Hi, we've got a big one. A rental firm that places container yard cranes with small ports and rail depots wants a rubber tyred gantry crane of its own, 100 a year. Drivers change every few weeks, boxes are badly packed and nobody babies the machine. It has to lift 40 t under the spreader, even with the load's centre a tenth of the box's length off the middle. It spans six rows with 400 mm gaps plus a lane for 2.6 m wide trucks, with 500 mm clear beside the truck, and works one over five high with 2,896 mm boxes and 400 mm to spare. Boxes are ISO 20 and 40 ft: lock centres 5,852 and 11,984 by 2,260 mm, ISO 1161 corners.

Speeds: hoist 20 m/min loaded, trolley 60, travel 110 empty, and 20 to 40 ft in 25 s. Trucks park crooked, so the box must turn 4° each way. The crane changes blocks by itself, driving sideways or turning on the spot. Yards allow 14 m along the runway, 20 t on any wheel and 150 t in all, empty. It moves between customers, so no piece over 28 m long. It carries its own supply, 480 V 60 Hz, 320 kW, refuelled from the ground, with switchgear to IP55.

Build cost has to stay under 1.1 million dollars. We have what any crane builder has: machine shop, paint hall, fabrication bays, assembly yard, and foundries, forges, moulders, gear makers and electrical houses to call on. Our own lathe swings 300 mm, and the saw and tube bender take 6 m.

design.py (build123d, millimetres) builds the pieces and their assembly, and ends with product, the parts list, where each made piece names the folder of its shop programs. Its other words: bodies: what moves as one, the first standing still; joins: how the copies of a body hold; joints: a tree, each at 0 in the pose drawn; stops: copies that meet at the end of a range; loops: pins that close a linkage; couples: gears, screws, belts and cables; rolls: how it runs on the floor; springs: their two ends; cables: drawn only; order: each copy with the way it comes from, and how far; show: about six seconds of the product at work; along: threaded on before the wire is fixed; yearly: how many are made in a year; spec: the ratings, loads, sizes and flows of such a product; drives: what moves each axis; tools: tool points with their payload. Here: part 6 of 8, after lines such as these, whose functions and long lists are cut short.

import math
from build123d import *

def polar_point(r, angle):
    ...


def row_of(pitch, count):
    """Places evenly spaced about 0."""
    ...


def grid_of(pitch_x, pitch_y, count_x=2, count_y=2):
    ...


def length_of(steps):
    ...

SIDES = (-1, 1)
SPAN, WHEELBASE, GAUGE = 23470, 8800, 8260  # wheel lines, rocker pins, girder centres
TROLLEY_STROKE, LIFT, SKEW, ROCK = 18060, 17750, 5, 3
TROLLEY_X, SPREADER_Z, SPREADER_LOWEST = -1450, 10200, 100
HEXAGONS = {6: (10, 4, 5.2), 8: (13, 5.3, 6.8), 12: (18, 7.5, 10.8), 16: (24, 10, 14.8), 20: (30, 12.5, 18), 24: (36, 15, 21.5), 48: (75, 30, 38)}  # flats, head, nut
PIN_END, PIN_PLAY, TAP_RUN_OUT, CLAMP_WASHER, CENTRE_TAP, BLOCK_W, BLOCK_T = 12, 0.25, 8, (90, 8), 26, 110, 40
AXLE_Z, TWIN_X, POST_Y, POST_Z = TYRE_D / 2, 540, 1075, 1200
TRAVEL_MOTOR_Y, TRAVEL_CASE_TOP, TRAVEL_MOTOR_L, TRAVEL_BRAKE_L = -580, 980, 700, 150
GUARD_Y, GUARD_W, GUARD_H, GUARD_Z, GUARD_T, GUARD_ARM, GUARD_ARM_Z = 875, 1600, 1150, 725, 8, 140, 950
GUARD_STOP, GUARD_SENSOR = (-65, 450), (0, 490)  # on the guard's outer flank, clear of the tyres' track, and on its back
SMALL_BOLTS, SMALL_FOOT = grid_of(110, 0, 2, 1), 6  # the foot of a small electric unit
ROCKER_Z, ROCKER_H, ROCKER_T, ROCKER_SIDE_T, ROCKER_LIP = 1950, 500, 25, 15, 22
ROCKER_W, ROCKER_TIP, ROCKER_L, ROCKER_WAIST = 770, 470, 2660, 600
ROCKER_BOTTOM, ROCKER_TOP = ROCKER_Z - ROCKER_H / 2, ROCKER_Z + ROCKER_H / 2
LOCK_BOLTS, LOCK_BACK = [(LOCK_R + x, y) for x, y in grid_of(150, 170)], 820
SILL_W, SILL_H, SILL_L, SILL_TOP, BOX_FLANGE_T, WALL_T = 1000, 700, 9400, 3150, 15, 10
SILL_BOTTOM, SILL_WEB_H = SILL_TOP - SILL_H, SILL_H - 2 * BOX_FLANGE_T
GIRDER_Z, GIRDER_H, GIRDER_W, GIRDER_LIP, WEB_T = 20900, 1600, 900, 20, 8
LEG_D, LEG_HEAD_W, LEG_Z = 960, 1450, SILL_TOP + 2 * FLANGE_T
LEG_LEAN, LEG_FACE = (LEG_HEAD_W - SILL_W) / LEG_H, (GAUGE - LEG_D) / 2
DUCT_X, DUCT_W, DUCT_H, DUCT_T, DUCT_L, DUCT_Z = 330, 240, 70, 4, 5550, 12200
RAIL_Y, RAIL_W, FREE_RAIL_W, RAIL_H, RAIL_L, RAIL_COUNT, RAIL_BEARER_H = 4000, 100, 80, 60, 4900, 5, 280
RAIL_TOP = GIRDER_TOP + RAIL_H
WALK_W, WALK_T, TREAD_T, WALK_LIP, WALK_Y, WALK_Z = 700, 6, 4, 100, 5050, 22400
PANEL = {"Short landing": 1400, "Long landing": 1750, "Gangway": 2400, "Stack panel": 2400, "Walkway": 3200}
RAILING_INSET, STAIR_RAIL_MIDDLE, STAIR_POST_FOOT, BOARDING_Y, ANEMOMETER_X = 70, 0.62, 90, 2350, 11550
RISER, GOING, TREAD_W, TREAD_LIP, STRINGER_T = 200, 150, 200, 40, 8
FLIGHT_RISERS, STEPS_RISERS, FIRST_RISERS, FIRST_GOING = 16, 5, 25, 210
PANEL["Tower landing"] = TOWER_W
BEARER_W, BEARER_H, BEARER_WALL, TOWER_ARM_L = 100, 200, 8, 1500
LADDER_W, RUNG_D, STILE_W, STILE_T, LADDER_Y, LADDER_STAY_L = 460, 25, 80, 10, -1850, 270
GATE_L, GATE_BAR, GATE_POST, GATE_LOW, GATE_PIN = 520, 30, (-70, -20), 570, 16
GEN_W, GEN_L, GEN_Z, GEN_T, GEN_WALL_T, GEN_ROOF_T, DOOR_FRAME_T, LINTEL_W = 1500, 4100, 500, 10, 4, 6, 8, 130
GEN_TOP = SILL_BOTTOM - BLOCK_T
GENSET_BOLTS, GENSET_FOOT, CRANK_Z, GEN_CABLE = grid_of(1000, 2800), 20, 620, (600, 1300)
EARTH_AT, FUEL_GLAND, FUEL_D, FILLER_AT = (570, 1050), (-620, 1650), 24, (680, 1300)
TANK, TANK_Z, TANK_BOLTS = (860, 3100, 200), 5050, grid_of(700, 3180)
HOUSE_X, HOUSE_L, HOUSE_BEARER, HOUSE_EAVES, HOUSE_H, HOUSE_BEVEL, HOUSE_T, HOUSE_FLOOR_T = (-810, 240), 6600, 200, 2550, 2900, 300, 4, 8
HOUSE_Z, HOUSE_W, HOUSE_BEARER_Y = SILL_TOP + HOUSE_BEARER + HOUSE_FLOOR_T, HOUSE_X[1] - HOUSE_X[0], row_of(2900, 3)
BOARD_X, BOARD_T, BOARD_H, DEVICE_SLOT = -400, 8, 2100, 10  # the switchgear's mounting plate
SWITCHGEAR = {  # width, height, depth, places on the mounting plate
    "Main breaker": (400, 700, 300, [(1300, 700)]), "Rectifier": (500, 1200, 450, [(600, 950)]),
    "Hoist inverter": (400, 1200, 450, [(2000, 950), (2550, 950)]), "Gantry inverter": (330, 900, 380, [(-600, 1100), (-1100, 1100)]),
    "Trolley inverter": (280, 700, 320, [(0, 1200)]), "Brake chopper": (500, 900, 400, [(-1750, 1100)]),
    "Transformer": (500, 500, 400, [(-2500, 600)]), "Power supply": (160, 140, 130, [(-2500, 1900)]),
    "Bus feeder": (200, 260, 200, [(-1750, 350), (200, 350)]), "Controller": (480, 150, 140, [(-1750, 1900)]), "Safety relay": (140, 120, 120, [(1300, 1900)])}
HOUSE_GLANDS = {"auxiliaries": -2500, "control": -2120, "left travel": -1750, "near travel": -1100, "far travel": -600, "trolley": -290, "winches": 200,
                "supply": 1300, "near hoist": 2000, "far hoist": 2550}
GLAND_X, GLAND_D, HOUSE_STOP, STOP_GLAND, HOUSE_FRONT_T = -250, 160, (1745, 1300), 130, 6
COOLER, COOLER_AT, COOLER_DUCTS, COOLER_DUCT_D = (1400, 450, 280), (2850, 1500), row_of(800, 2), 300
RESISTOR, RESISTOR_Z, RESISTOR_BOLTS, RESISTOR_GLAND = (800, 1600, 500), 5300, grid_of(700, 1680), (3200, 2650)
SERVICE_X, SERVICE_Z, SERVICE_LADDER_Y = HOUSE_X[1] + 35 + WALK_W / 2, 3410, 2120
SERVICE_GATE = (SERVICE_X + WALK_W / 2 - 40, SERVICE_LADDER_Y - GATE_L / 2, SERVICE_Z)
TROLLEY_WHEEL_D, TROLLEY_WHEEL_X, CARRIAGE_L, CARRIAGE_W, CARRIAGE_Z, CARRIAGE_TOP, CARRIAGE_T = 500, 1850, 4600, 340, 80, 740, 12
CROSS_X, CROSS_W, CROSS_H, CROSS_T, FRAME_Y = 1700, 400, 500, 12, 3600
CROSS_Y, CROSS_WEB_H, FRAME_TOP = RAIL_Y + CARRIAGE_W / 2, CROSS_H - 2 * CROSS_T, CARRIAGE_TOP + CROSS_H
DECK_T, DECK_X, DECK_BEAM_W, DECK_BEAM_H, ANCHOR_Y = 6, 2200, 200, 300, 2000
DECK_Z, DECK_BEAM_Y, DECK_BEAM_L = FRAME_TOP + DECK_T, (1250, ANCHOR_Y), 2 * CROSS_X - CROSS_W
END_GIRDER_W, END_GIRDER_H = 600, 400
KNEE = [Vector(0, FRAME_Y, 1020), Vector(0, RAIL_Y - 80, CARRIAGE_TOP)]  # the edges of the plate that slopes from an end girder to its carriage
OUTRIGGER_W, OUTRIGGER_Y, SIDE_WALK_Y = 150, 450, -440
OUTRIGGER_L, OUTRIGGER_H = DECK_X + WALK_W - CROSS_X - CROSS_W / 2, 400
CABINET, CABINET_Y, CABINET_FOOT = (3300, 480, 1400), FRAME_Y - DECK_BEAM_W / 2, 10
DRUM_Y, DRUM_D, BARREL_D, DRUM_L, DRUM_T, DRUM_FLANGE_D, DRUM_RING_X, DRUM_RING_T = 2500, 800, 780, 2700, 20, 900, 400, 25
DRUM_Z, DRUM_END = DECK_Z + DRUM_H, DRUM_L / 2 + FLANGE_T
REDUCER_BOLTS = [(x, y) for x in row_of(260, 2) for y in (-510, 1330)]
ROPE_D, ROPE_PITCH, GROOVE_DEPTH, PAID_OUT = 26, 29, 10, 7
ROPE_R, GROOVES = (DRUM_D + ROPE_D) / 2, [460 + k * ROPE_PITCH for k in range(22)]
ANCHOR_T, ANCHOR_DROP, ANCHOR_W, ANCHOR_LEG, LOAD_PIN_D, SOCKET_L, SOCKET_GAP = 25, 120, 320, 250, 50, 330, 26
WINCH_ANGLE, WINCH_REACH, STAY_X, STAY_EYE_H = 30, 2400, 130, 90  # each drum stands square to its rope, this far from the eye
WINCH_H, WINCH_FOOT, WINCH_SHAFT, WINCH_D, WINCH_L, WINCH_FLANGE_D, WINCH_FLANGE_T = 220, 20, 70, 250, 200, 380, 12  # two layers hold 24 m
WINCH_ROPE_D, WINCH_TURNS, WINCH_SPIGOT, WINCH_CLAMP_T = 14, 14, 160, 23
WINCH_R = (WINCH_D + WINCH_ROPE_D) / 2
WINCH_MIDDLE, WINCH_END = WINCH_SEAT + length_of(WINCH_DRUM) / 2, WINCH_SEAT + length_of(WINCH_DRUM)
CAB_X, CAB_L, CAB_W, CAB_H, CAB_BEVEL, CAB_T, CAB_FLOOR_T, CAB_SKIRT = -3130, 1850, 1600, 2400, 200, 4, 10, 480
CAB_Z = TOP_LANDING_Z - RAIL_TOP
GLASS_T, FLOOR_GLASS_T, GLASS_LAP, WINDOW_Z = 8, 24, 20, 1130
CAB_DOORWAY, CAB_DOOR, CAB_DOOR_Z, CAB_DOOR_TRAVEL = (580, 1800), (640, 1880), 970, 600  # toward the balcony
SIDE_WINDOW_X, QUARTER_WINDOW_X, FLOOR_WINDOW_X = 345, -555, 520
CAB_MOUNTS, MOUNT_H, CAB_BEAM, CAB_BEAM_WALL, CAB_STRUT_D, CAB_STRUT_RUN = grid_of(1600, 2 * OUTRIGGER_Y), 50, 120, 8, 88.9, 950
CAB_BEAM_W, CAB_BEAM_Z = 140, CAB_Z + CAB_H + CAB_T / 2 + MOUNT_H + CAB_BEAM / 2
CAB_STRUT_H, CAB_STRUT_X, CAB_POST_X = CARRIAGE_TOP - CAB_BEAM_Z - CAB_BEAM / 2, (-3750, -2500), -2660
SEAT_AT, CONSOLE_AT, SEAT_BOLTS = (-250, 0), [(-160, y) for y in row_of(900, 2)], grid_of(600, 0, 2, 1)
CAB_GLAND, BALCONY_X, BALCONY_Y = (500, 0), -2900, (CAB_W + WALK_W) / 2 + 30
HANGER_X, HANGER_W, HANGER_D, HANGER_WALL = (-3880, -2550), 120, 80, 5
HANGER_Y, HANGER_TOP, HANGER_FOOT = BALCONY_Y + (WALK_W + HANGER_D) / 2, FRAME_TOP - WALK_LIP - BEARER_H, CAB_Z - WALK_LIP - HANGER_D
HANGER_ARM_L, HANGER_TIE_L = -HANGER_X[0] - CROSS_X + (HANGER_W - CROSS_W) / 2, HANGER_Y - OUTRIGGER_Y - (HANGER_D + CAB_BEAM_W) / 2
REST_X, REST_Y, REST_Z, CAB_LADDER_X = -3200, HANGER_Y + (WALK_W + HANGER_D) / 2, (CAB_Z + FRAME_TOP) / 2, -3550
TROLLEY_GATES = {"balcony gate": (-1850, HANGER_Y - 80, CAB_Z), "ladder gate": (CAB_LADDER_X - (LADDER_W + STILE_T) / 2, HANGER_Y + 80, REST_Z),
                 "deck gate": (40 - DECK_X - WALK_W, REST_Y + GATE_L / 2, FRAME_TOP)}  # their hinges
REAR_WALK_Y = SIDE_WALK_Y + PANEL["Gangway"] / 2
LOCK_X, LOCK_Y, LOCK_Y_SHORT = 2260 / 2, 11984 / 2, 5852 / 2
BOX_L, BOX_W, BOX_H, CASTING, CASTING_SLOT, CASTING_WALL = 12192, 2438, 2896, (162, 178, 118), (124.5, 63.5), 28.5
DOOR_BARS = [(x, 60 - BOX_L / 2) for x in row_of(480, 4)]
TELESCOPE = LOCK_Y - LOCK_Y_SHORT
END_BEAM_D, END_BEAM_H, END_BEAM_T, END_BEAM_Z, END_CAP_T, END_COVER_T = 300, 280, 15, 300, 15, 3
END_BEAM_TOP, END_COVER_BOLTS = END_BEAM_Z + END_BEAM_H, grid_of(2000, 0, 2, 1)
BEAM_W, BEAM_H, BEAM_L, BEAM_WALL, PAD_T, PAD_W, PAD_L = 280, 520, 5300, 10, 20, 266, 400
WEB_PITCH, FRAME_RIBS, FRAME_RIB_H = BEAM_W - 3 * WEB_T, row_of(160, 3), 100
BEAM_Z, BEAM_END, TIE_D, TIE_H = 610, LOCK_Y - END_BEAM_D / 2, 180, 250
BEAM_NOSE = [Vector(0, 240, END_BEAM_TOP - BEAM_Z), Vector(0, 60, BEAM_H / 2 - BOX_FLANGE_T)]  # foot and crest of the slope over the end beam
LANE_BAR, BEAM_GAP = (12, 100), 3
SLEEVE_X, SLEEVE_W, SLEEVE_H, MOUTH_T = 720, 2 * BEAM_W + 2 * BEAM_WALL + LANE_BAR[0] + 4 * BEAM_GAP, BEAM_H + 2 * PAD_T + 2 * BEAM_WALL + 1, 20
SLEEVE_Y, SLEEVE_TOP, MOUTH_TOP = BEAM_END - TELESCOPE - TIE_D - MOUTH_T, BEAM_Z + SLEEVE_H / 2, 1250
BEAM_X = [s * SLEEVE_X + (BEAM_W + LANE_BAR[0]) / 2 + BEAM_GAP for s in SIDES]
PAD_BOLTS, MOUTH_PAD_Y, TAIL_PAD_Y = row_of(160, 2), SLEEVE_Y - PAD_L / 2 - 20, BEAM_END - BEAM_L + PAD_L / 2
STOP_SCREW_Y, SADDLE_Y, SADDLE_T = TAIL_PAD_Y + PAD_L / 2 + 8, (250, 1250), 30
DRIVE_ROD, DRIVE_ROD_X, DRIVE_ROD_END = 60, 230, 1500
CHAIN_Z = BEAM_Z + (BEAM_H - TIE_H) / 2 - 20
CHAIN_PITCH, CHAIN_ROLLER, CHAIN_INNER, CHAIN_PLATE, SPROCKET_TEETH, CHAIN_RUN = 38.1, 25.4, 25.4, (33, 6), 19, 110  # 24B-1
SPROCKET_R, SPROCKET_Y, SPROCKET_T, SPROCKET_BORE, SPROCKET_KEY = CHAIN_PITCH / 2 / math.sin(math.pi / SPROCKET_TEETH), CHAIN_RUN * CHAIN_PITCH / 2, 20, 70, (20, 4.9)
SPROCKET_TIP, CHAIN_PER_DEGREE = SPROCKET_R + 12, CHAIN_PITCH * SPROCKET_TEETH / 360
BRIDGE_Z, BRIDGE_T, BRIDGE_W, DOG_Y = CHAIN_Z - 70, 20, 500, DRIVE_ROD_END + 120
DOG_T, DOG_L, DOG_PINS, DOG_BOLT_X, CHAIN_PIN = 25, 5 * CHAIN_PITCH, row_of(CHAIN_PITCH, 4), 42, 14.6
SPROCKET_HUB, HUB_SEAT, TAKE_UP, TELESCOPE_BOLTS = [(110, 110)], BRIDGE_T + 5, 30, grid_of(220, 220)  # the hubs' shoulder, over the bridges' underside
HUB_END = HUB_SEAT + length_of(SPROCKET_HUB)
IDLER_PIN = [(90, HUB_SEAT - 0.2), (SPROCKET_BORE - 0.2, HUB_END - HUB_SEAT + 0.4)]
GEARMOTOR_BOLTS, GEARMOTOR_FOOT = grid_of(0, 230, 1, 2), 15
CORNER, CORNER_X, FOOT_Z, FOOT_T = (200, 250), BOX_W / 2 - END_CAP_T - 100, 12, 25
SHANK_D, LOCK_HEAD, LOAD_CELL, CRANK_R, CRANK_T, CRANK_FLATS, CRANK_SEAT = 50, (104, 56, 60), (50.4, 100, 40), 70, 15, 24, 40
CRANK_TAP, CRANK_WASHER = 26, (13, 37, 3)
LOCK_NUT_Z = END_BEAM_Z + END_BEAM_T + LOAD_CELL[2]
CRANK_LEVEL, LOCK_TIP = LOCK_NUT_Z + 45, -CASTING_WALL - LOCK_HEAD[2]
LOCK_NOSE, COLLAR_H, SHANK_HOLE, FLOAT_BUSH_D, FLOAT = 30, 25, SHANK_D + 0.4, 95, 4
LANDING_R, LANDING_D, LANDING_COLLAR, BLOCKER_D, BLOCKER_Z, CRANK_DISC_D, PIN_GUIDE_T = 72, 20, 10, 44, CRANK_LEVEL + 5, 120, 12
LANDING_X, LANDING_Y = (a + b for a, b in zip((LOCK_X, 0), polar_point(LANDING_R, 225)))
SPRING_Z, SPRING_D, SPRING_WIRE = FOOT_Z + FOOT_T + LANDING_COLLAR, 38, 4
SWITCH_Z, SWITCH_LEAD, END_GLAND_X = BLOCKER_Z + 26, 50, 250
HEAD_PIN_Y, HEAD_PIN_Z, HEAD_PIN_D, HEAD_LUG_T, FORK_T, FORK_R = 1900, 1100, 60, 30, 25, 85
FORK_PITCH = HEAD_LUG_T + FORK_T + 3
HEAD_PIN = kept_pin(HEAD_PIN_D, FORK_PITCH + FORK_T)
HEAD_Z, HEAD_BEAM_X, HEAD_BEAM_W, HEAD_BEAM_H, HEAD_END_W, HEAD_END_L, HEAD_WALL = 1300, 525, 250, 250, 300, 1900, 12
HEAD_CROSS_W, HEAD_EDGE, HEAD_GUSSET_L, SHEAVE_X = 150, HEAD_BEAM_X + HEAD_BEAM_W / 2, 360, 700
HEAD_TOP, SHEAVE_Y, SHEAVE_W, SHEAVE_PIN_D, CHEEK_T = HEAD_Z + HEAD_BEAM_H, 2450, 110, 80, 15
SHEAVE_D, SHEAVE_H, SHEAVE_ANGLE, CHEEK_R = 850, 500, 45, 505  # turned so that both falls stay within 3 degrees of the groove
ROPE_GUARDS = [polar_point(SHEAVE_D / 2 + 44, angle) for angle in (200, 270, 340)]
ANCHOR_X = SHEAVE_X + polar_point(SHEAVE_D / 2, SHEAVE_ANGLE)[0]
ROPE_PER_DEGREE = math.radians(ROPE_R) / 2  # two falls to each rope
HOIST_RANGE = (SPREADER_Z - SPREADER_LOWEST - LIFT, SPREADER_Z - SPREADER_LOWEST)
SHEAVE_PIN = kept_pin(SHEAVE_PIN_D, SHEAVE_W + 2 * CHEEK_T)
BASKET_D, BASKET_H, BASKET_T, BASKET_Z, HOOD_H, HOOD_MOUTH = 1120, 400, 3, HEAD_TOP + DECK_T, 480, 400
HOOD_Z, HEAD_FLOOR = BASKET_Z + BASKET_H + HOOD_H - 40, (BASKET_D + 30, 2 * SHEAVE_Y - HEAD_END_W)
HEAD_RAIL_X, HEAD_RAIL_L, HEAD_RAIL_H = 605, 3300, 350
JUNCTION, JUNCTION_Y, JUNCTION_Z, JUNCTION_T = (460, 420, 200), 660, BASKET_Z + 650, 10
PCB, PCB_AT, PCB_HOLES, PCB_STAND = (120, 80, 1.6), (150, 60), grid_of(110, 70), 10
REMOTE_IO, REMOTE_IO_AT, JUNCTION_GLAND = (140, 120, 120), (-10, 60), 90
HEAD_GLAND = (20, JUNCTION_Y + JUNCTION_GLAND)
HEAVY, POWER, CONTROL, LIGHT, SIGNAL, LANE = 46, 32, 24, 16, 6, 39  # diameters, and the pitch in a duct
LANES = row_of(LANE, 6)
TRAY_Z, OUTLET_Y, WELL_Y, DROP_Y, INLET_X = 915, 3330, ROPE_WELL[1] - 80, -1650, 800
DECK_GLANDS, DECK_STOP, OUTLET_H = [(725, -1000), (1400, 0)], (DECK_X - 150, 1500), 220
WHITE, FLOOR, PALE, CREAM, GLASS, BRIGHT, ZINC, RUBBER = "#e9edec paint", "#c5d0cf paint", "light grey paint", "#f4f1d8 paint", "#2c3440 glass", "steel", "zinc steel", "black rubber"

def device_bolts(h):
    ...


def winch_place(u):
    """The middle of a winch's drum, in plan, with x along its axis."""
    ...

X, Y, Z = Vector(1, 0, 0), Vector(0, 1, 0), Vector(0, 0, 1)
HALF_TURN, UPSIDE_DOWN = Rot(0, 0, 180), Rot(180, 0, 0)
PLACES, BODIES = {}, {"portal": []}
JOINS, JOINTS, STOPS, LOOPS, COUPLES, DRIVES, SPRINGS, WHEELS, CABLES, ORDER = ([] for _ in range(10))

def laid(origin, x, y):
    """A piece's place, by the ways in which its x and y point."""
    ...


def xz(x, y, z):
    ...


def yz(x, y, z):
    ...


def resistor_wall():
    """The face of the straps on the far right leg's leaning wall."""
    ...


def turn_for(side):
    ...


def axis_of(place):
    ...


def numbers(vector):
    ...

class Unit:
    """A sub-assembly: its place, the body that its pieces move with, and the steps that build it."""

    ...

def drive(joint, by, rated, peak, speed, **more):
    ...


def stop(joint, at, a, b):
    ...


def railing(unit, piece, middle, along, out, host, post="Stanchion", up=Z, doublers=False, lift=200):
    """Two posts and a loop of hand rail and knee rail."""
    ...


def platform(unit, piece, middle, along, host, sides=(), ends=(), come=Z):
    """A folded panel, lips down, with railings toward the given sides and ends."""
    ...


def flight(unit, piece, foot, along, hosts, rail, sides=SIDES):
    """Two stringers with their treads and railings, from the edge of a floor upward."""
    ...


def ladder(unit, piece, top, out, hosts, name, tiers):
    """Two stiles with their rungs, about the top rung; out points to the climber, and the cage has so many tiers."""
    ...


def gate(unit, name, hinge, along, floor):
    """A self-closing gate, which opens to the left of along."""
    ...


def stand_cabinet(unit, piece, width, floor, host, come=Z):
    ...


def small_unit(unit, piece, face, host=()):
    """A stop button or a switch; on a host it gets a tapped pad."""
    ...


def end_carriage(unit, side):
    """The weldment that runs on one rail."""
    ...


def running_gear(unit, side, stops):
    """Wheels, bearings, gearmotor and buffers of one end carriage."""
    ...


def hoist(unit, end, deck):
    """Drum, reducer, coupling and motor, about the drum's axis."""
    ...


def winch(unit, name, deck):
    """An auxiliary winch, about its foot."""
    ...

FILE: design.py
def cab(trolley, outriggers, beam_floor):
    """The driver's cab, on rubber mounts under six struts."""
    beams = []
    for s, outrigger in zip(SIDES, outriggers):
        y, middle, along = s * OUTRIGGER_Y, CARRIAGE_TOP - CAB_STRUT_H / 2, Vector(CAB_STRUT_RUN, 0, CAB_STRUT_H).normalized()
        struts = [trolley.put("Cab strut", laid((x + CAB_STRUT_RUN / 2, y, middle), Y.cross(along), Y), come=-along, weld=host)[0] for x, host in zip(CAB_STRUT_X, ([outrigger], beam_floor))]
        struts += trolley.put("Cab post", Pos(CAB_POST_X, y, middle), come=-Z, weld=[outrigger])
        beams += trolley.put("Cab beam", yz(CAB_X, y, CAB_BEAM_Z), come=-Z, weld=struts)
    trolley.put("Roof tie", *[xz(x, 0, CAB_BEAM_Z) for x in HANGER_X], come=-Z, weld=beams)
    unit = trolley.aside(Pos(CAB_X, 0, CAB_Z))
    floor = unit.put("Cab floor", Pos(0, 0, -CAB_FLOOR_T / 2))
    sides = [unit.put(piece, xz(0, s * CAB_W / 2, 0), weld=floor)[0] for s, piece in zip(SIDES, ("Cab side", "Cab door side"))]
    roof = unit.put("Cab roof", yz(0, 0, 0), weld=sides)
    ends = [unit.put("Cab end", yz(s * (CAB_L + CAB_T) / 2, 0, 0), come=X * s, weld=floor + sides + roof)[0] for s in SIDES]
    unit.put("Small grommet", Pos(*CAB_GLAND, CAB_H + CAB_T / 2), press=roof)
    unit.put("Cab mount", *[Pos(x, y, CAB_H + CAB_T / 2) for x, y in CAB_MOUNTS])
    unit.clamp(Pos(0, 0, CAB_H - CAB_T / 2) * UPSIDE_DOWN, CAB_MOUNTS, come=[Z * -700, X * 2500])
    through_window = [Z * 450, X * 2000]
    unit.put("Driver seat", Pos(*SEAT_AT), come=through_window)
    unit.put("Console", *[Pos(*p) for p in CONSOLE_AT], come=through_window)
    unit.bolts("M8x16", Pos(0, 0, SMALL_FOOT), [(x + u, y) for x, y in (SEAT_AT, *CONSOLE_AT) for u, _ in SEAT_BOLTS], come=[Z * 1300, X * 2000])
    unit.put("Floor window", Pos(FLOOR_WINDOW_X, 0, FLOOR_GLASS_T / 2), come=through_window, glue=floor)
    for s, side, end in zip(SIDES, sides, ends):
        unit.put("End window", yz(s * ((CAB_L + GLASS_T) / 2 + CAB_T), 0, WINDOW_Z), come=X * s, glue=[end])
        for piece, x in [("Side window", SIDE_WINDOW_X)] + [("Quarter window", QUARTER_WINDOW_X)] * (s < 0):
            unit.put(piece, xz(x, s * (CAB_W + CAB_T + GLASS_T) / 2, WINDOW_Z), come=Y * s, glue=[side])
    doorway = laid((QUARTER_WINDOW_X, (CAB_W + CAB_T) / 2, CAB_DOOR_Z), X, -Z)
    frame, door = unit.step([unit.copy("Cab door frame", doorway, weld=sides[1:]), unit.copy("Cab door", doorway, "cab door")], Y)
    unit.joint("cab door", "slide", "trolley", "cab door", doorway.position, X, range=[0, CAB_DOOR_TRAVEL], holds_by=[door, frame])
    for at in (0, CAB_DOOR_TRAVEL):
        stop("cab door", at, door, frame)
    trolley.mount(unit, "cab", -Z)
    trolley.bolts("M16x25", Pos(CAB_X, 0, CAB_BEAM_Z - CAB_BEAM / 2 + CAB_BEAM_WALL), CAB_MOUNTS, come=[Z * 145, Y * 300])
    return beams[1:]


def cab_access(unit, arm, rear, cab_beam):
    """Balcony and rest landing on two hangers, with the ladders up to the deck. On the left buffers the balcony's gate faces that of the stairs."""
    hangers, verge = unit.put("Hanger", *[Pos(x, HANGER_Y, (HANGER_TOP + HANGER_FOOT) / 2) for x in HANGER_X], come=-Z, weld=arm), WALK_W / 2 - RAILING_INSET
    low, high, thresholds = [], [], []
    for x, hanger in zip(HANGER_X, hangers):
        unit.put("Hanger tie", xz(x, HANGER_Y - (HANGER_D + HANGER_TIE_L) / 2, CAB_BEAM_Z), far=200, weld=[hanger, *cab_beam])
        for bearers, y, z in ((low, BALCONY_Y, CAB_Z), (high, REST_Y, REST_Z)):
            bearers += unit.put("Landing bearer", xz(x, y, z - WALK_LIP - HANGER_D / 2), come=-Z, weld=[hanger])
        thresholds += unit.put("Landing bearer", laid((x + (HANGER_W + WALK_W) / 2, HANGER_Y, CAB_Z - HANGER_W / 2), Z, Y), come=Y, weld=[hanger])
    balcony = platform(unit, "Gangway", (BALCONY_X, BALCONY_Y, CAB_Z), X, low + hangers + thresholds, ends=[X, -X])
    rest = platform(unit, "Short landing", (REST_X, REST_Y, REST_Z), X, high + hangers)
    ladder(unit, "Cab ladder stile", (CAB_LADDER_X, HANGER_Y, REST_Z), -Y, 2 * [thresholds[:1] + rest], "lower cab ladder", 0)
    ladder(unit, "Cab ladder stile", (-DECK_X - WALK_W - STILE_W / 2, REST_Y, FRAME_TOP), -X, 2 * [rest + rear], "upper cab ladder", 1)
    railing(unit, "End rail loop", (BALCONY_X, BALCONY_Y + verge, CAB_Z), X, Y, balcony, lift=800)
    railing(unit, "Short rail loop", (BALCONY_X - 40, REST_Y - verge, REST_Z), X, -Y, rest)
    railing(unit, "Middle rail loop", (REST_X, REST_Y + verge, REST_Z), X, Y, rest)
    for s in SIDES:
        railing(unit, "Short rail loop", (REST_X + s * (PANEL["Short landing"] / 2 - RAILING_INSET), REST_Y, REST_Z), Y, X * s, rest)
    for (name, hinge), along, floor in zip(TROLLEY_GATES.items(), (-X, X, -Y), (balcony, rest, rear)):
        gate(unit, name, hinge, along, floor)
    railing(unit, "End rail loop", (-DECK_X - WALK_W / 2 - verge, REAR_WALK_Y + 450, FRAME_TOP), Y, -X, rear)


def trolley(crane, end_stops):
    """Frame, running gear, two hoists, four winches, gangways and cab."""
    unit = crane.aside(Pos(TROLLEY_X, 0, RAIL_TOP), "trolley")
    carriages = {s: end_carriage(unit.view(Pos(0, s * RAIL_Y)), s) for s in SIDES}
    floors, tops, inner_webs, outriggers = {}, [], [], {}
    for s in SIDES:
        beam, z = unit.view(turn_for(s) * Pos(CROSS_X)), CARRIAGE_TOP + CROSS_T
        floors[s] = beam.put("Cross beam floor", Pos(0, 0, z - CROSS_T / 2), weld=carriages[-1] + carriages[1])
        webs = beam.put("Cross beam web", *[yz(u * (CROSS_W - WEB_T) / 2, 0, z) for u in SIDES], weld=floors[s])
        beam.put("Cross beam diaphragm", *[xz(0, s * y, z + CROSS_WEB_H / 2) for y in [*row_of(2 * OUTRIGGER_Y, 2), *[HANGER_Y] * (s < 0)]], weld=floors[s] + webs)
        cover = beam.aside()
        tops += cover.put("Cross beam top", Pos(0, 0, FRAME_TOP - CROSS_T / 2), weld=webs)
        cover.put("Tapped block", *[Pos(x, y - DRUM_Y, FRAME_TOP - CROSS_T - BLOCK_T / 2) for x, y in REDUCER_BOLTS], come=-Z, weld=tops[-1:])
        beam.mount(cover, f"cross beam cover {len(tops)}", far=600)
        for u in SIDES:
            slope = Vector(0, u * (FRAME_Y - CROSS_Y), CROSS_WEB_H).normalized()
            normal = X.cross(slope) * -u
            beam.put("Cross beam end", laid(Vector(0, u * (FRAME_Y + CROSS_Y) / 2, z + CROSS_WEB_H / 2) + normal * WEB_T / 2, X, slope), come=normal, weld=webs)
        outriggers[s] = beam.put("Outrigger", *[yz((CROSS_W + OUTRIGGER_L) / 2, s * u * OUTRIGGER_Y, CARRIAGE_TOP + OUTRIGGER_H / 2) for u in SIDES], come=X, weld=webs[1:])
        inner_webs += webs[:1]
        if s < 0:
            arm = beam.put("Hanger arm", yz((CROSS_W + HANGER_ARM_L) / 2, -HANGER_Y, HANGER_TOP + BEARER_H / 2), come=X, weld=webs[1:])
    beams = {s: unit.put("Deck beam", *[yz(0, s * y, FRAME_TOP - DECK_BEAM_H / 2) for y in DECK_BEAM_Y], weld=inner_webs) for s in SIDES}
    for s in SIDES:
        half = unit.view(turn_for(s))
        beams[s] = beams[s] + half.put("End girder", yz(0, FRAME_Y - END_GIRDER_W / 2, FRAME_TOP - END_GIRDER_H / 2), weld=inner_webs)
        half.put("Knee plate", laid((KNEE[0] + KNEE[1]) / 2, X, KNEE[1] - KNEE[0]) * Pos(0, 0, WEB_T / 2), weld=beams[s][-1:] + carriages[s] + inner_webs)
    deck = unit.put("Deck", Pos(0, 0, DECK_Z - DECK_T / 2), weld=tops + beams[-1] + beams[1])
    unit.put("Middle grommet", *[Pos(s * x, s * y, DECK_Z) for s in SIDES for x, y in DECK_GLANDS], press=deck)
    for s in SIDES:
        x, edge = s * (DECK_X + WALK_W / 2), SIDE_WALK_Y - PANEL["Gangway"] / 2 - STEPS_RISERS * GOING
        gangway = platform(unit, "Gangway", (x, SIDE_WALK_Y, FRAME_TOP), Y, outriggers[s], [X * s])
        steps = flight(unit, "Steps stringer", (x, edge, FRAME_TOP - STEPS_RISERS * RISER), Y, gangway, "Middle rail loop")
        platform(unit, "Short landing", (x, edge - PANEL["Short landing"] / 2, FRAME_TOP - STEPS_RISERS * RISER), Y, steps, [X * s], [-Y], come=-Z)
        piece = "Tower landing" if s < 0 else "Short landing"
        rear = platform(unit, piece, (x, REAR_WALK_Y + PANEL[piece] / 2, FRAME_TOP), Y, gangway + arm * (s < 0), [X] * (s > 0), [Y])
        if s < 0:
            cab_access(unit, arm, rear, cab(unit, outriggers[s], floors[s]))
    for s, end in zip(SIDES, ("near", "far")):
        half = unit.view(turn_for(-s))
        for u in SIDES:
            eye = laid((u * ANCHOR_X, -ANCHOR_Y, FRAME_TOP - DECK_BEAM_H - ANCHOR_DROP), Y * -u, Z)
            half.put("Anchor lug", eye * HALF_TURN, come=-Z, weld=beams[s][1:2])
            half.put("Wedge socket", eye, come=-Z)
            half.put("Load pin", eye, come=X * -u, far=200)
            half.put("Nut M48", eye * Pos(0, 0, -40) * UPSIDE_DOWN, come=X * u, far=100)
        shell, motor = hoist(half.view(Pos(0, -DRUM_Y, DRUM_Z)), end, deck)
        for u in SIDES:
            winch(half.view(winch_place(u) * Pos(WINCH_MIDDLE, 0, DECK_Z + PAD_T)), f"winch {len(PLACES.get('Winch base', [])) + 1}", deck)
        gearmotor = running_gear(unit.view(Pos(0, s * RAIL_Y)), s, end_stops[s])
        # Both drums turn in step, and each carries half of the load, 55 kN m, or 75 with 40 t a tenth off centre; a joint can follow only one of them
        if s < 0:
            COUPLES.append({"follows": "hoist", "drive": "near drum", "ratio": ROPE_PER_DEGREE, "drum": shell})
        drive(f"{end} drum", motor, 78000, 120000, 240)
        drive("trolley", gearmotor, 14500, 26000, 1167)  # one on each rail
    outlet = Pos(0, 0, FRAME_TOP) * UPSIDE_DOWN
    unit.put("Cable outlet", outlet, come=-Z)
    unit.bolts("M6x12", outlet * Pos(0, 0, SMALL_FOOT), SMALL_BOLTS)
    stand_cabinet(unit, "Trolley cabinet", CABINET[0], Pos(0, CABINET_Y, DECK_Z) * HALF_TURN, deck)
    small_unit(unit, "Stop button", Pos(*DECK_STOP, DECK_Z))
    unit.joint("trolley", "slide", "portal", "trolley", (0, 0, 0), X, range=[s * TROLLEY_STROKE / 2 - TROLLEY_X for s in SIDES], lifts_off=True)
    crane.mount(unit, "trolley", far=6000)
    return unit


def crank(unit, place, shaft_from):
    """A crank on two flats, under a washer and a bolt."""
    way_in = [Z * -shaft_from * 40, Y * 400]
    arm = unit.put("Lock crank", place * Pos(0, 0, CRANK_T / 2) * Rot(0, 0, 45), come=way_in)
    face = place * (UPSIDE_DOWN if shaft_from > 0 else Pos(0, 0, CRANK_T))
    unit.put("Crank washer", face, come=way_in)
    unit.bolts("M12x20", face * Pos(0, 0, CRANK_WASHER[2]), [(0, 0)], come=way_in)
    return arm


def end_beam(unit, end, beam):
    """Corner housings, twistlocks, landing pins and their linkage, about the middle between two locks."""
    posts = [xz(x, (END_BEAM_D - WALL_T) / 2, END_BEAM_Z + END_BEAM_H / 2) for x, _ in END_COVER_BOLTS]
    locks, bar, cranks = f"{end} twistlocks", f"{end} lock bar", {}
    for k, s in enumerate(SIDES, 1):
        corner, lock, landing = unit.view(turn_for(s)), f"{end} twistlock {k}", f"{end} landing pin {k}"
        cap = corner.put("End beam cap", yz((BOX_W - END_CAP_T) / 2, 0, 0), come=X, weld=beam)
        corner.put("Corner guide", xz(BOX_W / 2, 0, 0), come=X, weld=cap)
        housing = corner.put("Corner housing", Pos(CORNER_X, 0, (END_BEAM_Z + FOOT_Z + FOOT_T) / 2), come=-Z, weld=beam + cap)
        x, plunger = s * LOCK_X, unit.view(Pos(s * LANDING_X, LANDING_Y))
        plunger.put("Pin guide", Pos(0, 0, CRANK_LEVEL - 5 - PIN_GUIDE_T / 2), come=Y, weld=beam)
        spring = plunger.put("Landing spring", Pos(0, 0, SPRING_Z), come=-Z)
        pin = plunger.put("Landing pin", come=-Z, body=landing)
        foot = unit.put("Corner foot", laid((s * CORNER_X, 0, FOOT_Z + FOOT_T / 2), X * s, Y), come=-Z, weld=housing)
        unit.put("Landing switch", xz(s * LANDING_X, -END_BEAM_D / 2, SWITCH_Z), come=-Y, far=200)
        guide = unit.aside(Pos(x, 0, FOOT_Z))
        sleeve = guide.put("Lock sleeve", press=unit.put("Float bush", Pos(x, 0, FOOT_Z), come=-Z, press=foot))
        guide.put("Lock horn", *[Pos(0, 0, -COLLAR_H / 2) * turn_for(u) for u in SIDES], come=-Z, weld=sleeve)
        unit.mount(guide, f"{lock} guide", -Z, 200)
        plunger.joint(landing, "slide", unit.body, landing, (0, 0, FOOT_Z), Z, range=[0, FOOT_Z])
        stop(landing, 0, pin[0], foot[0])
        stop(landing, FOOT_Z, pin[0], beam[0])
        SPRINGS.append({"copy": spring[0], "from": [landing, plunger.at(0, 0, SPRING_Z)], "to": [unit.body, plunger.at(0, 0, END_BEAM_Z)]})
        unit.put("Twistlock", Pos(x, 0, LOCK_TIP), come=-Z, far=900, body=lock)
        unit.put("Load cell", Pos(x, 0, END_BEAM_Z + END_BEAM_T), come=[Z * 110, Y * 400])
        unit.put("Twistlock nut", Pos(x, 0, LOCK_NUT_Z), come=[Z * 70, Y * 400], body=lock)
        cranks[lock] = x, crank(unit.view(body=lock), Pos(x, 0, CRANK_LEVEL), -1)
        plunger.put("Landing collar", Pos(0, 0, BLOCKER_Z + CRANK_T / 2), come=[Z * 40, Y * 400], body=landing)
        plunger.bolts("M12x35", Pos(0, 0, BLOCKER_Z + CRANK_T), [(0, 0)], landing, [Z * 60, Y * 400])
        unit.hinge(lock, unit.body, (x, 0, END_BEAM_Z), Z)
    seat, throw = Pos(0, 0, END_BEAM_TOP), Vector(*polar_point(CRANK_R, 45), CRANK_LEVEL)
    gearmotor = unit.step([unit.copy("Lock gearmotor", seat), unit.copy("Lock shaft", seat, locks)], [Z * 190, Y * 600])
    unit.bolts("M12x30", seat * Pos(0, 0, GEARMOTOR_FOOT), GEARMOTOR_BOLTS)
    cranks[locks] = 0, crank(unit.view(body=locks), Pos(0, 0, CRANK_LEVEL), 1)
    unit.put("Lock bar", Pos(throw + Z * (1.5 * CRANK_T + 0.5)), come=Y, body=bar)
    for body, (x, arm) in cranks.items():
        unit.put("Crank pin", Pos(throw + X * x), come=[Z * 40, Y * 400], body=body, press=arm)
        if x:
            unit.loop(bar, body, throw + Vector(x, 0, 1.5 * CRANK_T))
    unit.hinge(locks, unit.body, (0, 0, END_BEAM_TOP), Z, range=[0, 90], after={"skew": 0, **{f"{end} landing pin {k}": FOOT_Z for k in (1, 2)}})
    unit.hinge(bar, locks, throw + Z * 1.5 * CRANK_T, Z)
    drive(locks, gearmotor, 200, 350, 90)
    unit.put("Small grommet", xz(END_GLAND_X, -END_BEAM_D / 2, END_BEAM_Z + END_BEAM_H / 2), come=-Y, far=100, press=beam)
    unit.put("Cover post", *posts, come=Y, weld=beam)
    cover = laid((0, END_BEAM_D / 2 + END_COVER_T, END_BEAM_Z + END_BEAM_H / 2), -X, Z)
    unit.put("End cover", cover * Pos(0, 0, -END_COVER_T / 2), come=Y)
    unit.bolts("M8x12", cover, END_COVER_BOLTS)

def spreader_arm(unit, end):
    """Two telescopic beams with their end beam; it slides out toward +y."""
    beam, flange = unit.put("End beam", laid((0, LOCK_Y - END_BEAM_D / 2, END_BEAM_Z + END_BEAM_H / 2), -Z, Y)), (BEAM_H - BOX_FLANGE_T) / 2
    webs, boxes = [], []
    for x in BEAM_X:
        box = unit.view(Pos(x, BEAM_END - BEAM_L / 2, BEAM_Z))
        floor = box.put("Telescopic flange", Pos(0, 0, -flange), weld=beam)
        webs += box.put("Telescopic web", *[yz(u, 0, 0) for u in row_of(WEB_PITCH, 2)], weld=floor + beam)
        boxes.append(webs[-2:] + box.put("Telescopic top", Pos(0, 0, flange), weld=webs[-2:]))
    tie = unit.put("Beam tie", yz(sum(BEAM_X) / 2, BEAM_END - TIE_D / 2, CHAIN_Z), come=Y, weld=webs[1:3])
    foot, crest = (Vector(0, BEAM_END, BEAM_Z) + p for p in BEAM_NOSE)
    for x, plates in zip(BEAM_X, boxes):
        unit.put("Beam cap", laid((foot + crest) / 2 + X * x, X, foot - crest) * Pos(0, 0, WEB_T / 2), come=Y, weld=plates + beam)
        unit.put("End beam rib", *[yz(x + u, LOCK_Y, END_BEAM_Z + END_BEAM_H / 2) for u in row_of(WEB_PITCH, 2)], come=Y, weld=beam)
    rod = unit.put("Drive rod", xz(-DRIVE_ROD_X, (BEAM_END - TIE_D + DRIVE_ROD_END) / 2, CHAIN_Z), weld=tie)
    for s in SIDES:
        pads = unit.put("Slide pad", *[Pos(x, TAIL_PAD_Y, BEAM_Z + s * (BEAM_H + PAD_T) / 2) for x in BEAM_X], come=Z * s)
        unit.bolts("M8x30", laid((0, TAIL_PAD_Y, BEAM_Z + s * (BEAM_H / 2 - BOX_FLANGE_T)), X, Y * -s), [(x, v) for x in BEAM_X for v in PAD_BOLTS])
    end_beam(unit.view(Pos(0, LOCK_Y)), end, beam)
    return tie[0], rod, pads


def spreader(unit):
    """The frame with its chain drive and two arms."""
    sleeves = [unit.put("Frame beam", xz(s * SLEEVE_X, 0, BEAM_Z))[0] for s in SIDES]
    unit.put("Drive bridge", Pos(0, SPROCKET_Y, BRIDGE_Z), weld=sleeves)
    bridge = unit.put("Idler bridge", Pos(0, -SPROCKET_Y, BRIDGE_Z), weld=sleeves)
    mouths, bottom = {}, BEAM_Z - SLEEVE_H / 2
    for s, sleeve in zip(SIDES, sleeves):
        # Stitch welded along the floor from both mouths
        unit.put("Lane bar", yz(s * SLEEVE_X, 0, bottom + BEAM_WALL + LANE_BAR[1] / 2), come=Y, far=2 * SLEEVE_Y, weld=[sleeve])
        for u in SIDES:
            fork = unit.view(Pos(s * SLEEVE_X) * turn_for(u))
            fork.put("Frame saddle", Pos(0, 0, SLEEVE_TOP + SADDLE_T / 2), weld=[sleeve])
            fork.put("Frame lug", *[xz(0, HEAD_PIN_Y + y, HEAD_PIN_Z) for y in row_of(FORK_PITCH, 2)], weld=[sleeve])
    for s in SIDES:
        half = unit.view(turn_for(s))
        mouths[s] = half.put("Mouth plate", xz(0, SLEEVE_Y + MOUTH_T / 2, BEAM_Z), come=Y, weld=sleeves)
        for u in SIDES:
            half.put("Frame rib", *[xz(s * u * SLEEVE_X, MOUTH_PAD_Y + v, bottom) for v in FRAME_RIBS], come=-Z, weld=[sleeves[u > 0]])
    under = Vector(0, SPROCKET_Y, BRIDGE_Z - BRIDGE_T / 2)
    seat = laid(under, -Y, -X)
    gearmotor = unit.step([unit.copy("Telescope gearmotor", seat), unit.copy("Telescope shaft", laid(under, X, -Y), "telescope")], -Z, 900)
    unit.bolts("M20x45", Pos(under + Z * BRIDGE_T), TELESCOPE_BOLTS)
    unit.put("Idler pin", HALF_TURN * Pos(under), weld=bridge)
    sprockets = []
    for s, piece, body, end in zip(SIDES, ("Idler hub", "Drive hub"), ("idle sprocket", "telescope"), (length_of(IDLER_PIN), HUB_END)):
        wheel = unit.aside(turn_for(s) * Pos(under), body)
        hub = wheel.put(piece, Pos(0, 0, HUB_SEAT))
        sprockets += wheel.put("Sprocket", Pos(0, 0, CHAIN_Z - under.Z), weld=hub)
        if s < 0:
            wheel.put("Idler bush", Pos(0, 0, HUB_SEAT), press=hub)
        unit.mount(wheel, piece.lower(), far=600)
        unit.clamp(turn_for(s) * Pos(under + Z * end), body=body if s > 0 else None)
    hitch = Pos(-SPROCKET_R, DOG_Y, CHAIN_Z) * HALF_TURN
    chain = unit.step([unit.copy("Chain", Pos(0, 0, CHAIN_Z)), *[unit.copy("Attachment links", turn_for(s) * hitch, f"{end} arm") for s, end in zip(SIDES, ("near", "far"))]], "wound")
    unit.hinge("telescope", unit.body, under, -Z, range=[-TELESCOPE / CHAIN_PER_DEGREE, 0])
    drive("telescope", gearmotor, 2800, 4600, 70)
    unit.hinge("idle sprocket", unit.body, (0, -SPROCKET_Y, CHAIN_Z), -Z)
    COUPLES.append({"follows": "idle sprocket", "drive": "telescope", "between": sprockets, "belt": chain[0]})
    for s, end in zip(SIDES, ("near", "far")):
        half, name = unit.view(turn_for(s)), f"{end} arm"
        arm = half.aside(body=name)
        tie, rod, pads = spreader_arm(arm, end)
        half.mount(arm, f"{end} arm", Y)
        for u in SIDES:
            half.put("Slide pad", *[Pos(x, MOUTH_PAD_Y, BEAM_Z + u * (SLEEVE_H / 2 - BEAM_WALL - PAD_T / 2)) for x in BEAM_X], come=Y)
            half.bolts("M8x25", laid((0, MOUTH_PAD_Y, BEAM_Z + u * SLEEVE_H / 2), X, Y * u), [(x, v) for x in BEAM_X for v in PAD_BOLTS])
        half.put("Chain dog", hitch, come=Y, far=200, body=name, weld=rod)
        grip = DOG_T + 2 * CHAIN_PLATE[1]
        half.view(hitch, name).through_bolts("M12x55", Pos(0, 0, grip / 2), [(DOG_BOLT_X, y) for y in DOG_PINS], grip)
        COUPLES.append({"follows": name, "drive": "telescope", "ratio": CHAIN_PER_DEGREE, "between": [chain[1 + (s > 0)], sprockets[1]], "belt": chain[0]})
        screws = half.bolts("M16x55", Pos(0, STOP_SCREW_Y, SLEEVE_TOP + SADDLE_T), [(x, 0) for x in BEAM_X])
        half.joint(name, "slide", unit.body, name, (0, SLEEVE_Y, BEAM_Z), Y, range=[-TELESCOPE, 0])
        stop(name, 0, pads[0], screws[0])
        stop(name, -TELESCOPE, tie, mouths[s][0])


def sheave_place(u):
    """The middle plane of a sheave at the far end."""
    return Pos(u * SHEAVE_X, SHEAVE_Y, HEAD_TOP + SHEAVE_H) * Rot(0, 0, 180 - u * SHEAVE_ANGLE) * xz(0, 0, 0)


def headblock(unit):
    """A welded frame with four lugs for the spreader, four sheaves, the cable basket and the junction box."""
    level = HEAD_Z + HEAD_BEAM_H / 2
    beams = unit.put("Head beam", *[xz(s * HEAD_BEAM_X, 0, level) for s in SIDES])
    unit.put("Head cross member", *[yz(0, s * HEAD_PIN_Y, level) for s in SIDES], weld=beams)
    for s, end, beam in zip(SIDES, ("near", "far"), beams):
        half = unit.view(turn_for(s))
        cross = half.put("Head end beam", yz(0, SHEAVE_Y, level), come=Y, weld=beams)
        half.put("Head lug", *[laid((SLEEVE_X, y, HEAD_PIN_Z), X, -Z) for y in row_of(2 * HEAD_PIN_Y, 2)], come=X, weld=[beam])
        for u in SIDES:
            half.put("Head gusset", laid((u * HEAD_EDGE, SHEAVE_Y - HEAD_END_W / 2, HEAD_TOP - 2.5 * HEAD_WALL), X * u, Y), weld=[beams[s * u > 0], *cross])
            half.put("Head end cap", yz(u * (HEAD_END_L + WEB_T) / 2, SHEAVE_Y, level), come=X * u, weld=cross)
        for k, u in enumerate(SIDES, 1):
            name, middle = f"{end} sheave {k}", sheave_place(u)
            half.put("Stay eye", Pos(u * STAY_X, SHEAVE_Y, HEAD_TOP + STAY_EYE_H) * Rot(0, 0, u * WINCH_ANGLE) * yz(0, 0, 0), weld=cross)
            cheeks = half.put("Large cheek", *[middle * Pos(0, 0, v * (SHEAVE_W + CHEEK_T) / 2) for v in SIDES], weld=cross)
            half.put("Rope guard", *[middle * Pos(*p) for p in ROPE_GUARDS], come=axis_of(middle), far=200, weld=cheeks)
            half.step([half.copy("Large sheave", middle, name), half.copy("Sheave bearing", middle)], far=1000)
            half.pin("Sheave pin", SHEAVE_PIN, middle)
            half.hinge(name, unit.body, middle.position, axis_of(middle))
    floor = unit.put("Head floor", Pos(0, 0, BASKET_Z - DECK_T / 2), weld=beams)
    ring = unit.put("Basket ring", Pos(0, 0, BASKET_Z + BASKET_H / 2), weld=floor)
    unit.put("Basket hood", Pos(0, 0, HOOD_Z) * UPSIDE_DOWN, weld=ring)
    for s, beam in zip(SIDES, beams):
        unit.put("Head rail", yz(s * HEAD_RAIL_X, 0, HEAD_TOP), weld=[beam])
    panel = laid((0, JUNCTION_Y, JUNCTION_Z), -X, Z)
    unit.put("Junction panel", panel * Pos(0, 0, -JUNCTION_T / 2), weld=floor)
    unit.put("Middle grommet", Pos(*HEAD_GLAND, BASKET_Z), press=floor)
    box = unit.view(panel)
    box.put("Remote IO", Pos(*REMOTE_IO_AT))
    box.bolts("M8x16", Pos(*REMOTE_IO_AT, SMALL_FOOT), device_bolts(REMOTE_IO[1]))
    board = box.view(Pos(*PCB_AT))
    board.put("Board standoff", *[Pos(*p) for p in PCB_HOLES])
    board.put("Interlock board", Pos(0, 0, PCB_STAND))
    board.put("Board screw", *[Pos(*p, PCB_STAND + PCB[2]) for p in PCB_HOLES])
    box.put("Junction hood")
    box.bolts("M8x16", Pos(0, 0, SMALL_FOOT), grid_of(JUNCTION[0] + 40, 0, 2, 1))


def lifting_gear(crane, carriage):
    """Spreader and headblock, pinned together and hung in the ropes, and the container that they carry."""
    gear = crane.aside(Pos(TROLLEY_X, 0, SPREADER_Z), "spreader")
    spreader(gear)
    head = gear.aside()
    headblock(head)
    gear.mount(head, "headblock", far=600)
    for s in SIDES:
        for x in row_of(2 * SLEEVE_X, 2):
            gear.view(turn_for(s)).pin("Headblock pin", HEAD_PIN, xz(x, HEAD_PIN_Y, HEAD_PIN_Z))
    crane.mount(gear, "lifting gear", -Y, 14000)
    gear.put("Spreader cable", come="wound", body="plumb line")
    # The headblock hangs in eight falls round the plumb line, not on the electric cable that marks it. It has no bearing and no drive for
    # skew: two diagonal winches haul in and two pay out, and so turn it in its ropes; 5 degrees with 40 t take 48 kN in each hauling rope.
    # Sway, and the winches' shift of 300 in x and y, are left out
    carriage.joint("hoist", "cord", "trolley", "plumb line", (0, 0, FRAME_TOP - OUTLET_H), -Z, range=list(HOIST_RANGE))
    gear.joint("skew", "hinge", "plumb line", "spreader", (0, 0, BASKET_Z), Z, range=[-SKEW, SKEW], holds_by="load")
    load = crane.view(gear.place, "container")
    load.step([load.copy("Container"), *[load.copy("Door bar", Pos(*p)) for p in DOOR_BARS]], -Z)
    load.joint("release", "slide", "spreader", "container", (0, 0, 0), -Z, range=[0, LIFT - BOX_H], comes_out=True, holds_by="load", after={"near twistlocks": 90, "far twistlocks": 90})
    return gear


def line(d, finish, *points):
    """A rope or cable through points, each (unit, place, direction)."""
    CABLES.append({"d": d, "finish": finish, "through": [[unit.body, unit.at(*place), unit.way(way)] for unit, place, way in points]})


def toward(a, p, b, q):
    """The direction from p on unit a to q on unit b, which lie the same way round."""
    return Vector(a.way((Vector(b.at(*q)) - Vector(a.at(*p))).normalized()))


def reeve(carriage, head):
    """Four hoist ropes from drum to sheave to anchor, and four slanting ropes from the winches."""
    for s in SIDES:
        top, low = carriage.view(turn_for(s)), head.view(turn_for(s))
        for u in SIDES:
            wheel = low.view(sheave_place(u))
            bight = [(wheel, (-u * a, b, 0), Vector(u * b, a).normalized()) for a, b in (polar_point(SHEAVE_D / 2, 180 + 30 * k) for k in range(7))]
            drum, socket = (u * GROOVES[PAID_OUT], DRUM_Y + ROPE_R, DRUM_Z), (u * ANCHOR_X, ANCHOR_Y, FRAME_TOP - DECK_BEAM_H - ANCHOR_DROP - SOCKET_L)
            line(ROPE_D, "steel", (top, drum, -Z), *bight, (top, socket, Z))
        for u in SIDES:
            drum = (winch_place(u) * Pos(WINCH_L / 2 - WINCH_ROPE_D, u * (WINCH_R + WINCH_ROPE_D), DECK_Z + PAD_T + WINCH_H)).position
            eye = (STAY_X, u * SHEAVE_Y, HEAD_TOP + STAY_EYE_H + 40)
            slant = toward(top, drum, low, eye)
            line(WINCH_ROPE_D, "steel", (top, drum, slant), (low, eye, slant))


def cable(d, *route, finish=RUBBER):
    """A cable in straight runs with round corners. Each unit in the route holds for the points that follow it."""
    bodies, points = [], []
    for item in route:
        if isinstance(item, Unit):
            unit = item
        else:
            bodies.append(unit.body)
            points.append(Vector(unit.at(*item)))
    runs = [b - a for a, b in zip(points, points[1:])]
    through = [(bodies[0], points[0], runs[0])]
    for k, (before, after) in enumerate(zip(runs, runs[1:]), 1):
        reach = min(4 * d, before.length * (0.9 if k == 1 else 0.48), after.length * (0.9 if k == len(runs) - 1 else 0.48))
        through += [(bodies[k], points[k] - before.normalized() * reach, before), (bodies[k], points[k] + after.normalized() * reach, after)]
    through.append((bodies[-1], points[-1], runs[-1]))
    CABLES.append({"d": d, "finish": finish, "through": [[body, numbers(point), numbers(way.normalized())] for body, point, way in through]})


def wire_house(side):
    """Generator to breaker, the DC bus, the control supply and the fieldbus."""
    x, y, feed_z = sum(HOUSE_X) / 2 + GLAND_X - 40, HOUSE_GLANDS["supply"], GEN_Z + GEN_T + CRANK_Z + 450
    plate = side.view(yz(sum(HOUSE_X) / 2 + BOARD_X + 60, 0, HOUSE_Z))
    edges = {name: [(u - w / 2, u + w / 2, v - h / 2, v + h / 2, u, v) for u, v in places] for name, (w, h, _, places) in SWITCHGEAR.items()}
    (breaker,), (transformer,), (supply,), (plc,), (relay,) = (edges[name] for name in ("Main breaker", "Transformer", "Power supply", "Controller", "Safety relay"))
    cable(60, side, (280, y, feed_z), (*GEN_CABLE, feed_z), (*GEN_CABLE, SILL_TOP + 115), (x, y, SILL_TOP + 115), (x, y, HOUSE_Z + breaker[2]))
    cable(60, plate, (breaker[0], breaker[5]), (edges["Rectifier"][0][1], breaker[5]))
    bus = sorted(box for name, boxes in edges.items() if name.endswith(("inverter", "Rectifier", "chopper")) for box in boxes)
    for a, b in zip(bus, bus[1:]):
        for d, z, finish in ((POWER, 1200, "red plastic"), (POWER, 1280, RUBBER), (SIGNAL, 1450, "green plastic")):
            cable(d, plate, (a[1], z), (b[0], z), finish=finish)
    cable(CONTROL, plate, (breaker[0] + 50, breaker[2]), (breaker[0] + 50, 150), (transformer[1] - 50, 150), (transformer[1] - 50, transformer[2]))
    for low, high in ((transformer, supply), (bus[0], plc), (breaker, relay)):
        cable(SIGNAL, plate, (high[4], low[3]), (high[4], high[2]))
    for a, b in ((supply[1], plc[0]), (plc[1], relay[0])):
        cable(SIGNAL, plate, (a, plc[5], -25), (b, plc[5], -25))
    feeders, chopper, front = edges["Bus feeder"], bus[0], HOUSE_W / 2 - BOARD_X - 60
    for shift, finish in ((-25, "red plastic"), (25, RUBBER)):
        cable(CONTROL, plate, (chopper[4] + shift, chopper[2]), (chopper[4] + shift, feeders[0][3]), finish=finish)
        cable(CONTROL, plate, (edges["Rectifier"][0][0], feeders[1][3] - 60 + shift), (feeders[1][1], feeders[1][3] - 60 + shift), finish=finish)
    (y, z), (button_y, button_z), over = RESISTOR_GLAND, HOUSE_STOP, BOARD_H + 450
    cable(HEAVY, plate, (chopper[4], chopper[3], 240), (chopper[4], z, 240), (y, z, 240), (y, z, front + 520),
          side.view(resistor_wall()), (-RESISTOR[0] / 2 - 200, RESISTOR[1] / 2 - 150, 200), (-RESISTOR[0] / 2, RESISTOR[1] / 2 - 150, 200))
    cable(LIGHT, plate, (transformer[0] + 50, transformer[3]), (transformer[0] + 50, over), (COOLER_AT[0], over), (COOLER_AT[0], over, front - 100),
          (COOLER_AT[0], COOLER_AT[1] + COOLER_DUCTS[1], front - 100), (COOLER_AT[0], COOLER_AT[1] + COOLER_DUCTS[1], front - 20))
    cable(SIGNAL, plate, (relay[4], relay[3]), (relay[4], over - 30), (button_y, over - 30, front - 40), (button_y, button_z - STOP_GLAND, front - 40),
          (button_y, button_z - STOP_GLAND, front + 40), (button_y, button_z - 40, front + 40))
    gate_x, gate_y, floor = SERVICE_GATE[0], SERVICE_GATE[1] + GATE_POST[0] + 25, SERVICE_Z - HOUSE_Z
    cable(SIGNAL, plate, (button_y + 20, button_z - 40, front + 40), (button_y + 40, button_z - 200, front + 8), (button_y + 40, floor, front + 8), (button_y + 40, floor - 30, front + 19),
          side, (HOUSE_X[1] + 19, gate_y, SERVICE_Z - 115), (gate_x + 55, gate_y, SERVICE_Z - 115), (gate_x + 55, gate_y, SERVICE_Z + 100), (gate_x + 25, gate_y, SERVICE_Z + 100))
    return {"auxiliaries": transformer, "control": plc, "left travel": feeders[0], "winches": feeders[1], "near travel": bus[1], "far travel": bus[2],
            "trolley": bus[3], "near hoist": bus[5], "far hoist": bus[6]}


def feed_generator(side):
    """A twin fuel line, feed and return, from each tank to the engine, a hose from each filler to its tank, and the earth lead from the star point to the frame."""
    x, floor, outlet = FUEL_GLAND[0], GEN_Z + GEN_T, TANK_Z - TANK[1] / 2
    for s, inlet in zip(SIDES, (-900, 0)):
        tank, gland, level = s * (LEG_FACE + 200), s * FUEL_GLAND[1], GEN_TOP + 140
        cable(FUEL_D, side, (x, tank, outlet), (x, tank, outlet - 150), (x - 200, tank, outlet - 350), (x - 200, tank, level), (x, tank - s * 500, level),
              (x, gland, level), (x, gland, floor + CRANK_Z), (x, inlet, floor + CRANK_Z), (-280, inlet, floor + CRANK_Z))
        y, under = s * (GEN_L / 2 + 55), SILL_BOTTOM - 30
        cable(POWER, side, (FILLER_AT[0], y, FILLER_AT[1] + 35), (FILLER_AT[0], y, under), (x - 100, y, under), (x - 100, tank - s * 500, level), (x - 210, tank + s * 80, level),
              (x - 210, tank + s * 80, outlet - 350), (x, tank + s * 80, outlet - 150), (x, tank + s * 80, outlet))
    cable(LIGHT, side, (280, EARTH_AT[1], floor + CRANK_Z + 450), (*EARTH_AT, floor + CRANK_Z + 450), (*EARTH_AT, floor + PAD_T + HEXAGONS[16][1]), finish="green plastic")


def out_of_house(sources, name, shift, lane, d):
    """From a unit of switchgear through its gland, to a lane on the sill."""
    x, y, (left, _, bottom, _, _, middle) = sum(HOUSE_X) / 2 + GLAND_X, HOUSE_GLANDS[name] + shift, sources[name]
    start = [(x, y, HOUSE_Z + bottom)] if y > left else [(x - 40, left, HOUSE_Z + middle - shift), (x - 40, y, HOUSE_Z + middle - shift)]
    return [*start, (x, y, SILL_TOP + d / 2 + 1), (lane, y, SILL_TOP + d / 2 + 1)]


def up_leg(s, k, lane, d):
    """From a lane on the sill round a leg, up its duct, and past the head flange."""
    x, y, z, clear = DUCT_X + LANES[k], (GAUGE + LEG_D) / 2 + 30, LEG_Z + 370 - k * LANE, SILL_W / 2 + 90
    route = [(lane, LEG_FACE - 420, SILL_TOP + d / 2 + 1), (clear, LEG_FACE - 150, z), (clear, y + 30, z), (x, y + 30, z + 100), (x, y, z + 500),
             (x, y, GIRDER_Z - 400), (x, y + 100, GIRDER_Z - 150), (x, y + 100, GIRDER_Z + 100), (x, y, GIRDER_Z + 350)]
    return [(x, s * y, z) for x, y, z in route]


def wire_bogie(side, s, corner, feeds, finish=RUBBER):
    """Motor and control cable down from the sill, with slack for rocking and steering."""
    sill = side.view(turn_for(s) * Pos(0, WHEELBASE / 2))
    rocker, driven, idle = sill.view(body=f"{corner} rocker"), sill.view(Pos(0, -POST_Y), f"{corner} steering"), sill.view(Pos(0, POST_Y), f"{corner} idle post")
    box, back, low, wide = (0, TRAVEL_MOTOR_Y - 270, TRAVEL_CASE_TOP + 480), POST_Y - LOCK_BACK, ROCKER_BOTTOM - 50, s * (ROCKER_W / 2 + 20)
    ends = ([(0, DROP_Y - 250, ROCKER_Z + 150), driven, (0, box[1] - 300, ROCKER_Z - 150), (0, box[1] - 300, box[2]), box],
            [rocker, (0, DROP_Y + 150, ROCKER_Z + 100), (-s * (ROCKER_TIP / 2 + 40), -20 - ROCKER_L / 2, ROCKER_Z + 100), (-wide, -ROCKER_WAIST, ROCKER_Z),
             (-wide, 150 - back, low), (-s * 25, 150 - back, low), (-s * 25, -back, low)])
    for d, feed, y, end in zip((POWER, LIGHT), feeds, (DROP_Y - 250, DROP_Y + 150), ends):
        (lane, _, top), along, clear, under = feed[-1], s * (WHEELBASE / 2 + y), SILL_W / 2 + 150, SILL_BOTTOM - 50
        cable(d, side, *feed, (lane, along - s * 120, top), (clear, along, top + 40), (clear, along, under), sill, (0, y, under), *end, finish=finish)
    cable(LIGHT, rocker, (0, -back, low), (0, back, low))
    y, z, flank = GUARD_Y - 45, GUARD_Z + GUARD_SENSOR[1], s * (GUARD_W / 2 + 35)
    cable(LIGHT, rocker, (s * 25, back, low), (s * 25, back - 150, low), (wide, back - 150, low), (wide, ROCKER_WAIST / 2, ROCKER_BOTTOM + 45),
          (s * (ROCKER_TIP / 2 + 20), ROCKER_L / 2 + 20, ROCKER_BOTTOM + 45), idle, (0, y - 300, z + 150), (0, y, z + 150), (0, y, z + 35))
    cable(SIGNAL, idle, (s * 35, y, z), (flank - s * 100, y, z), (flank - s * 60, y - 90, z), (flank, y - 90, z - 20), (flank, GUARD_Y + GUARD_STOP[0] - 40, z - 20))
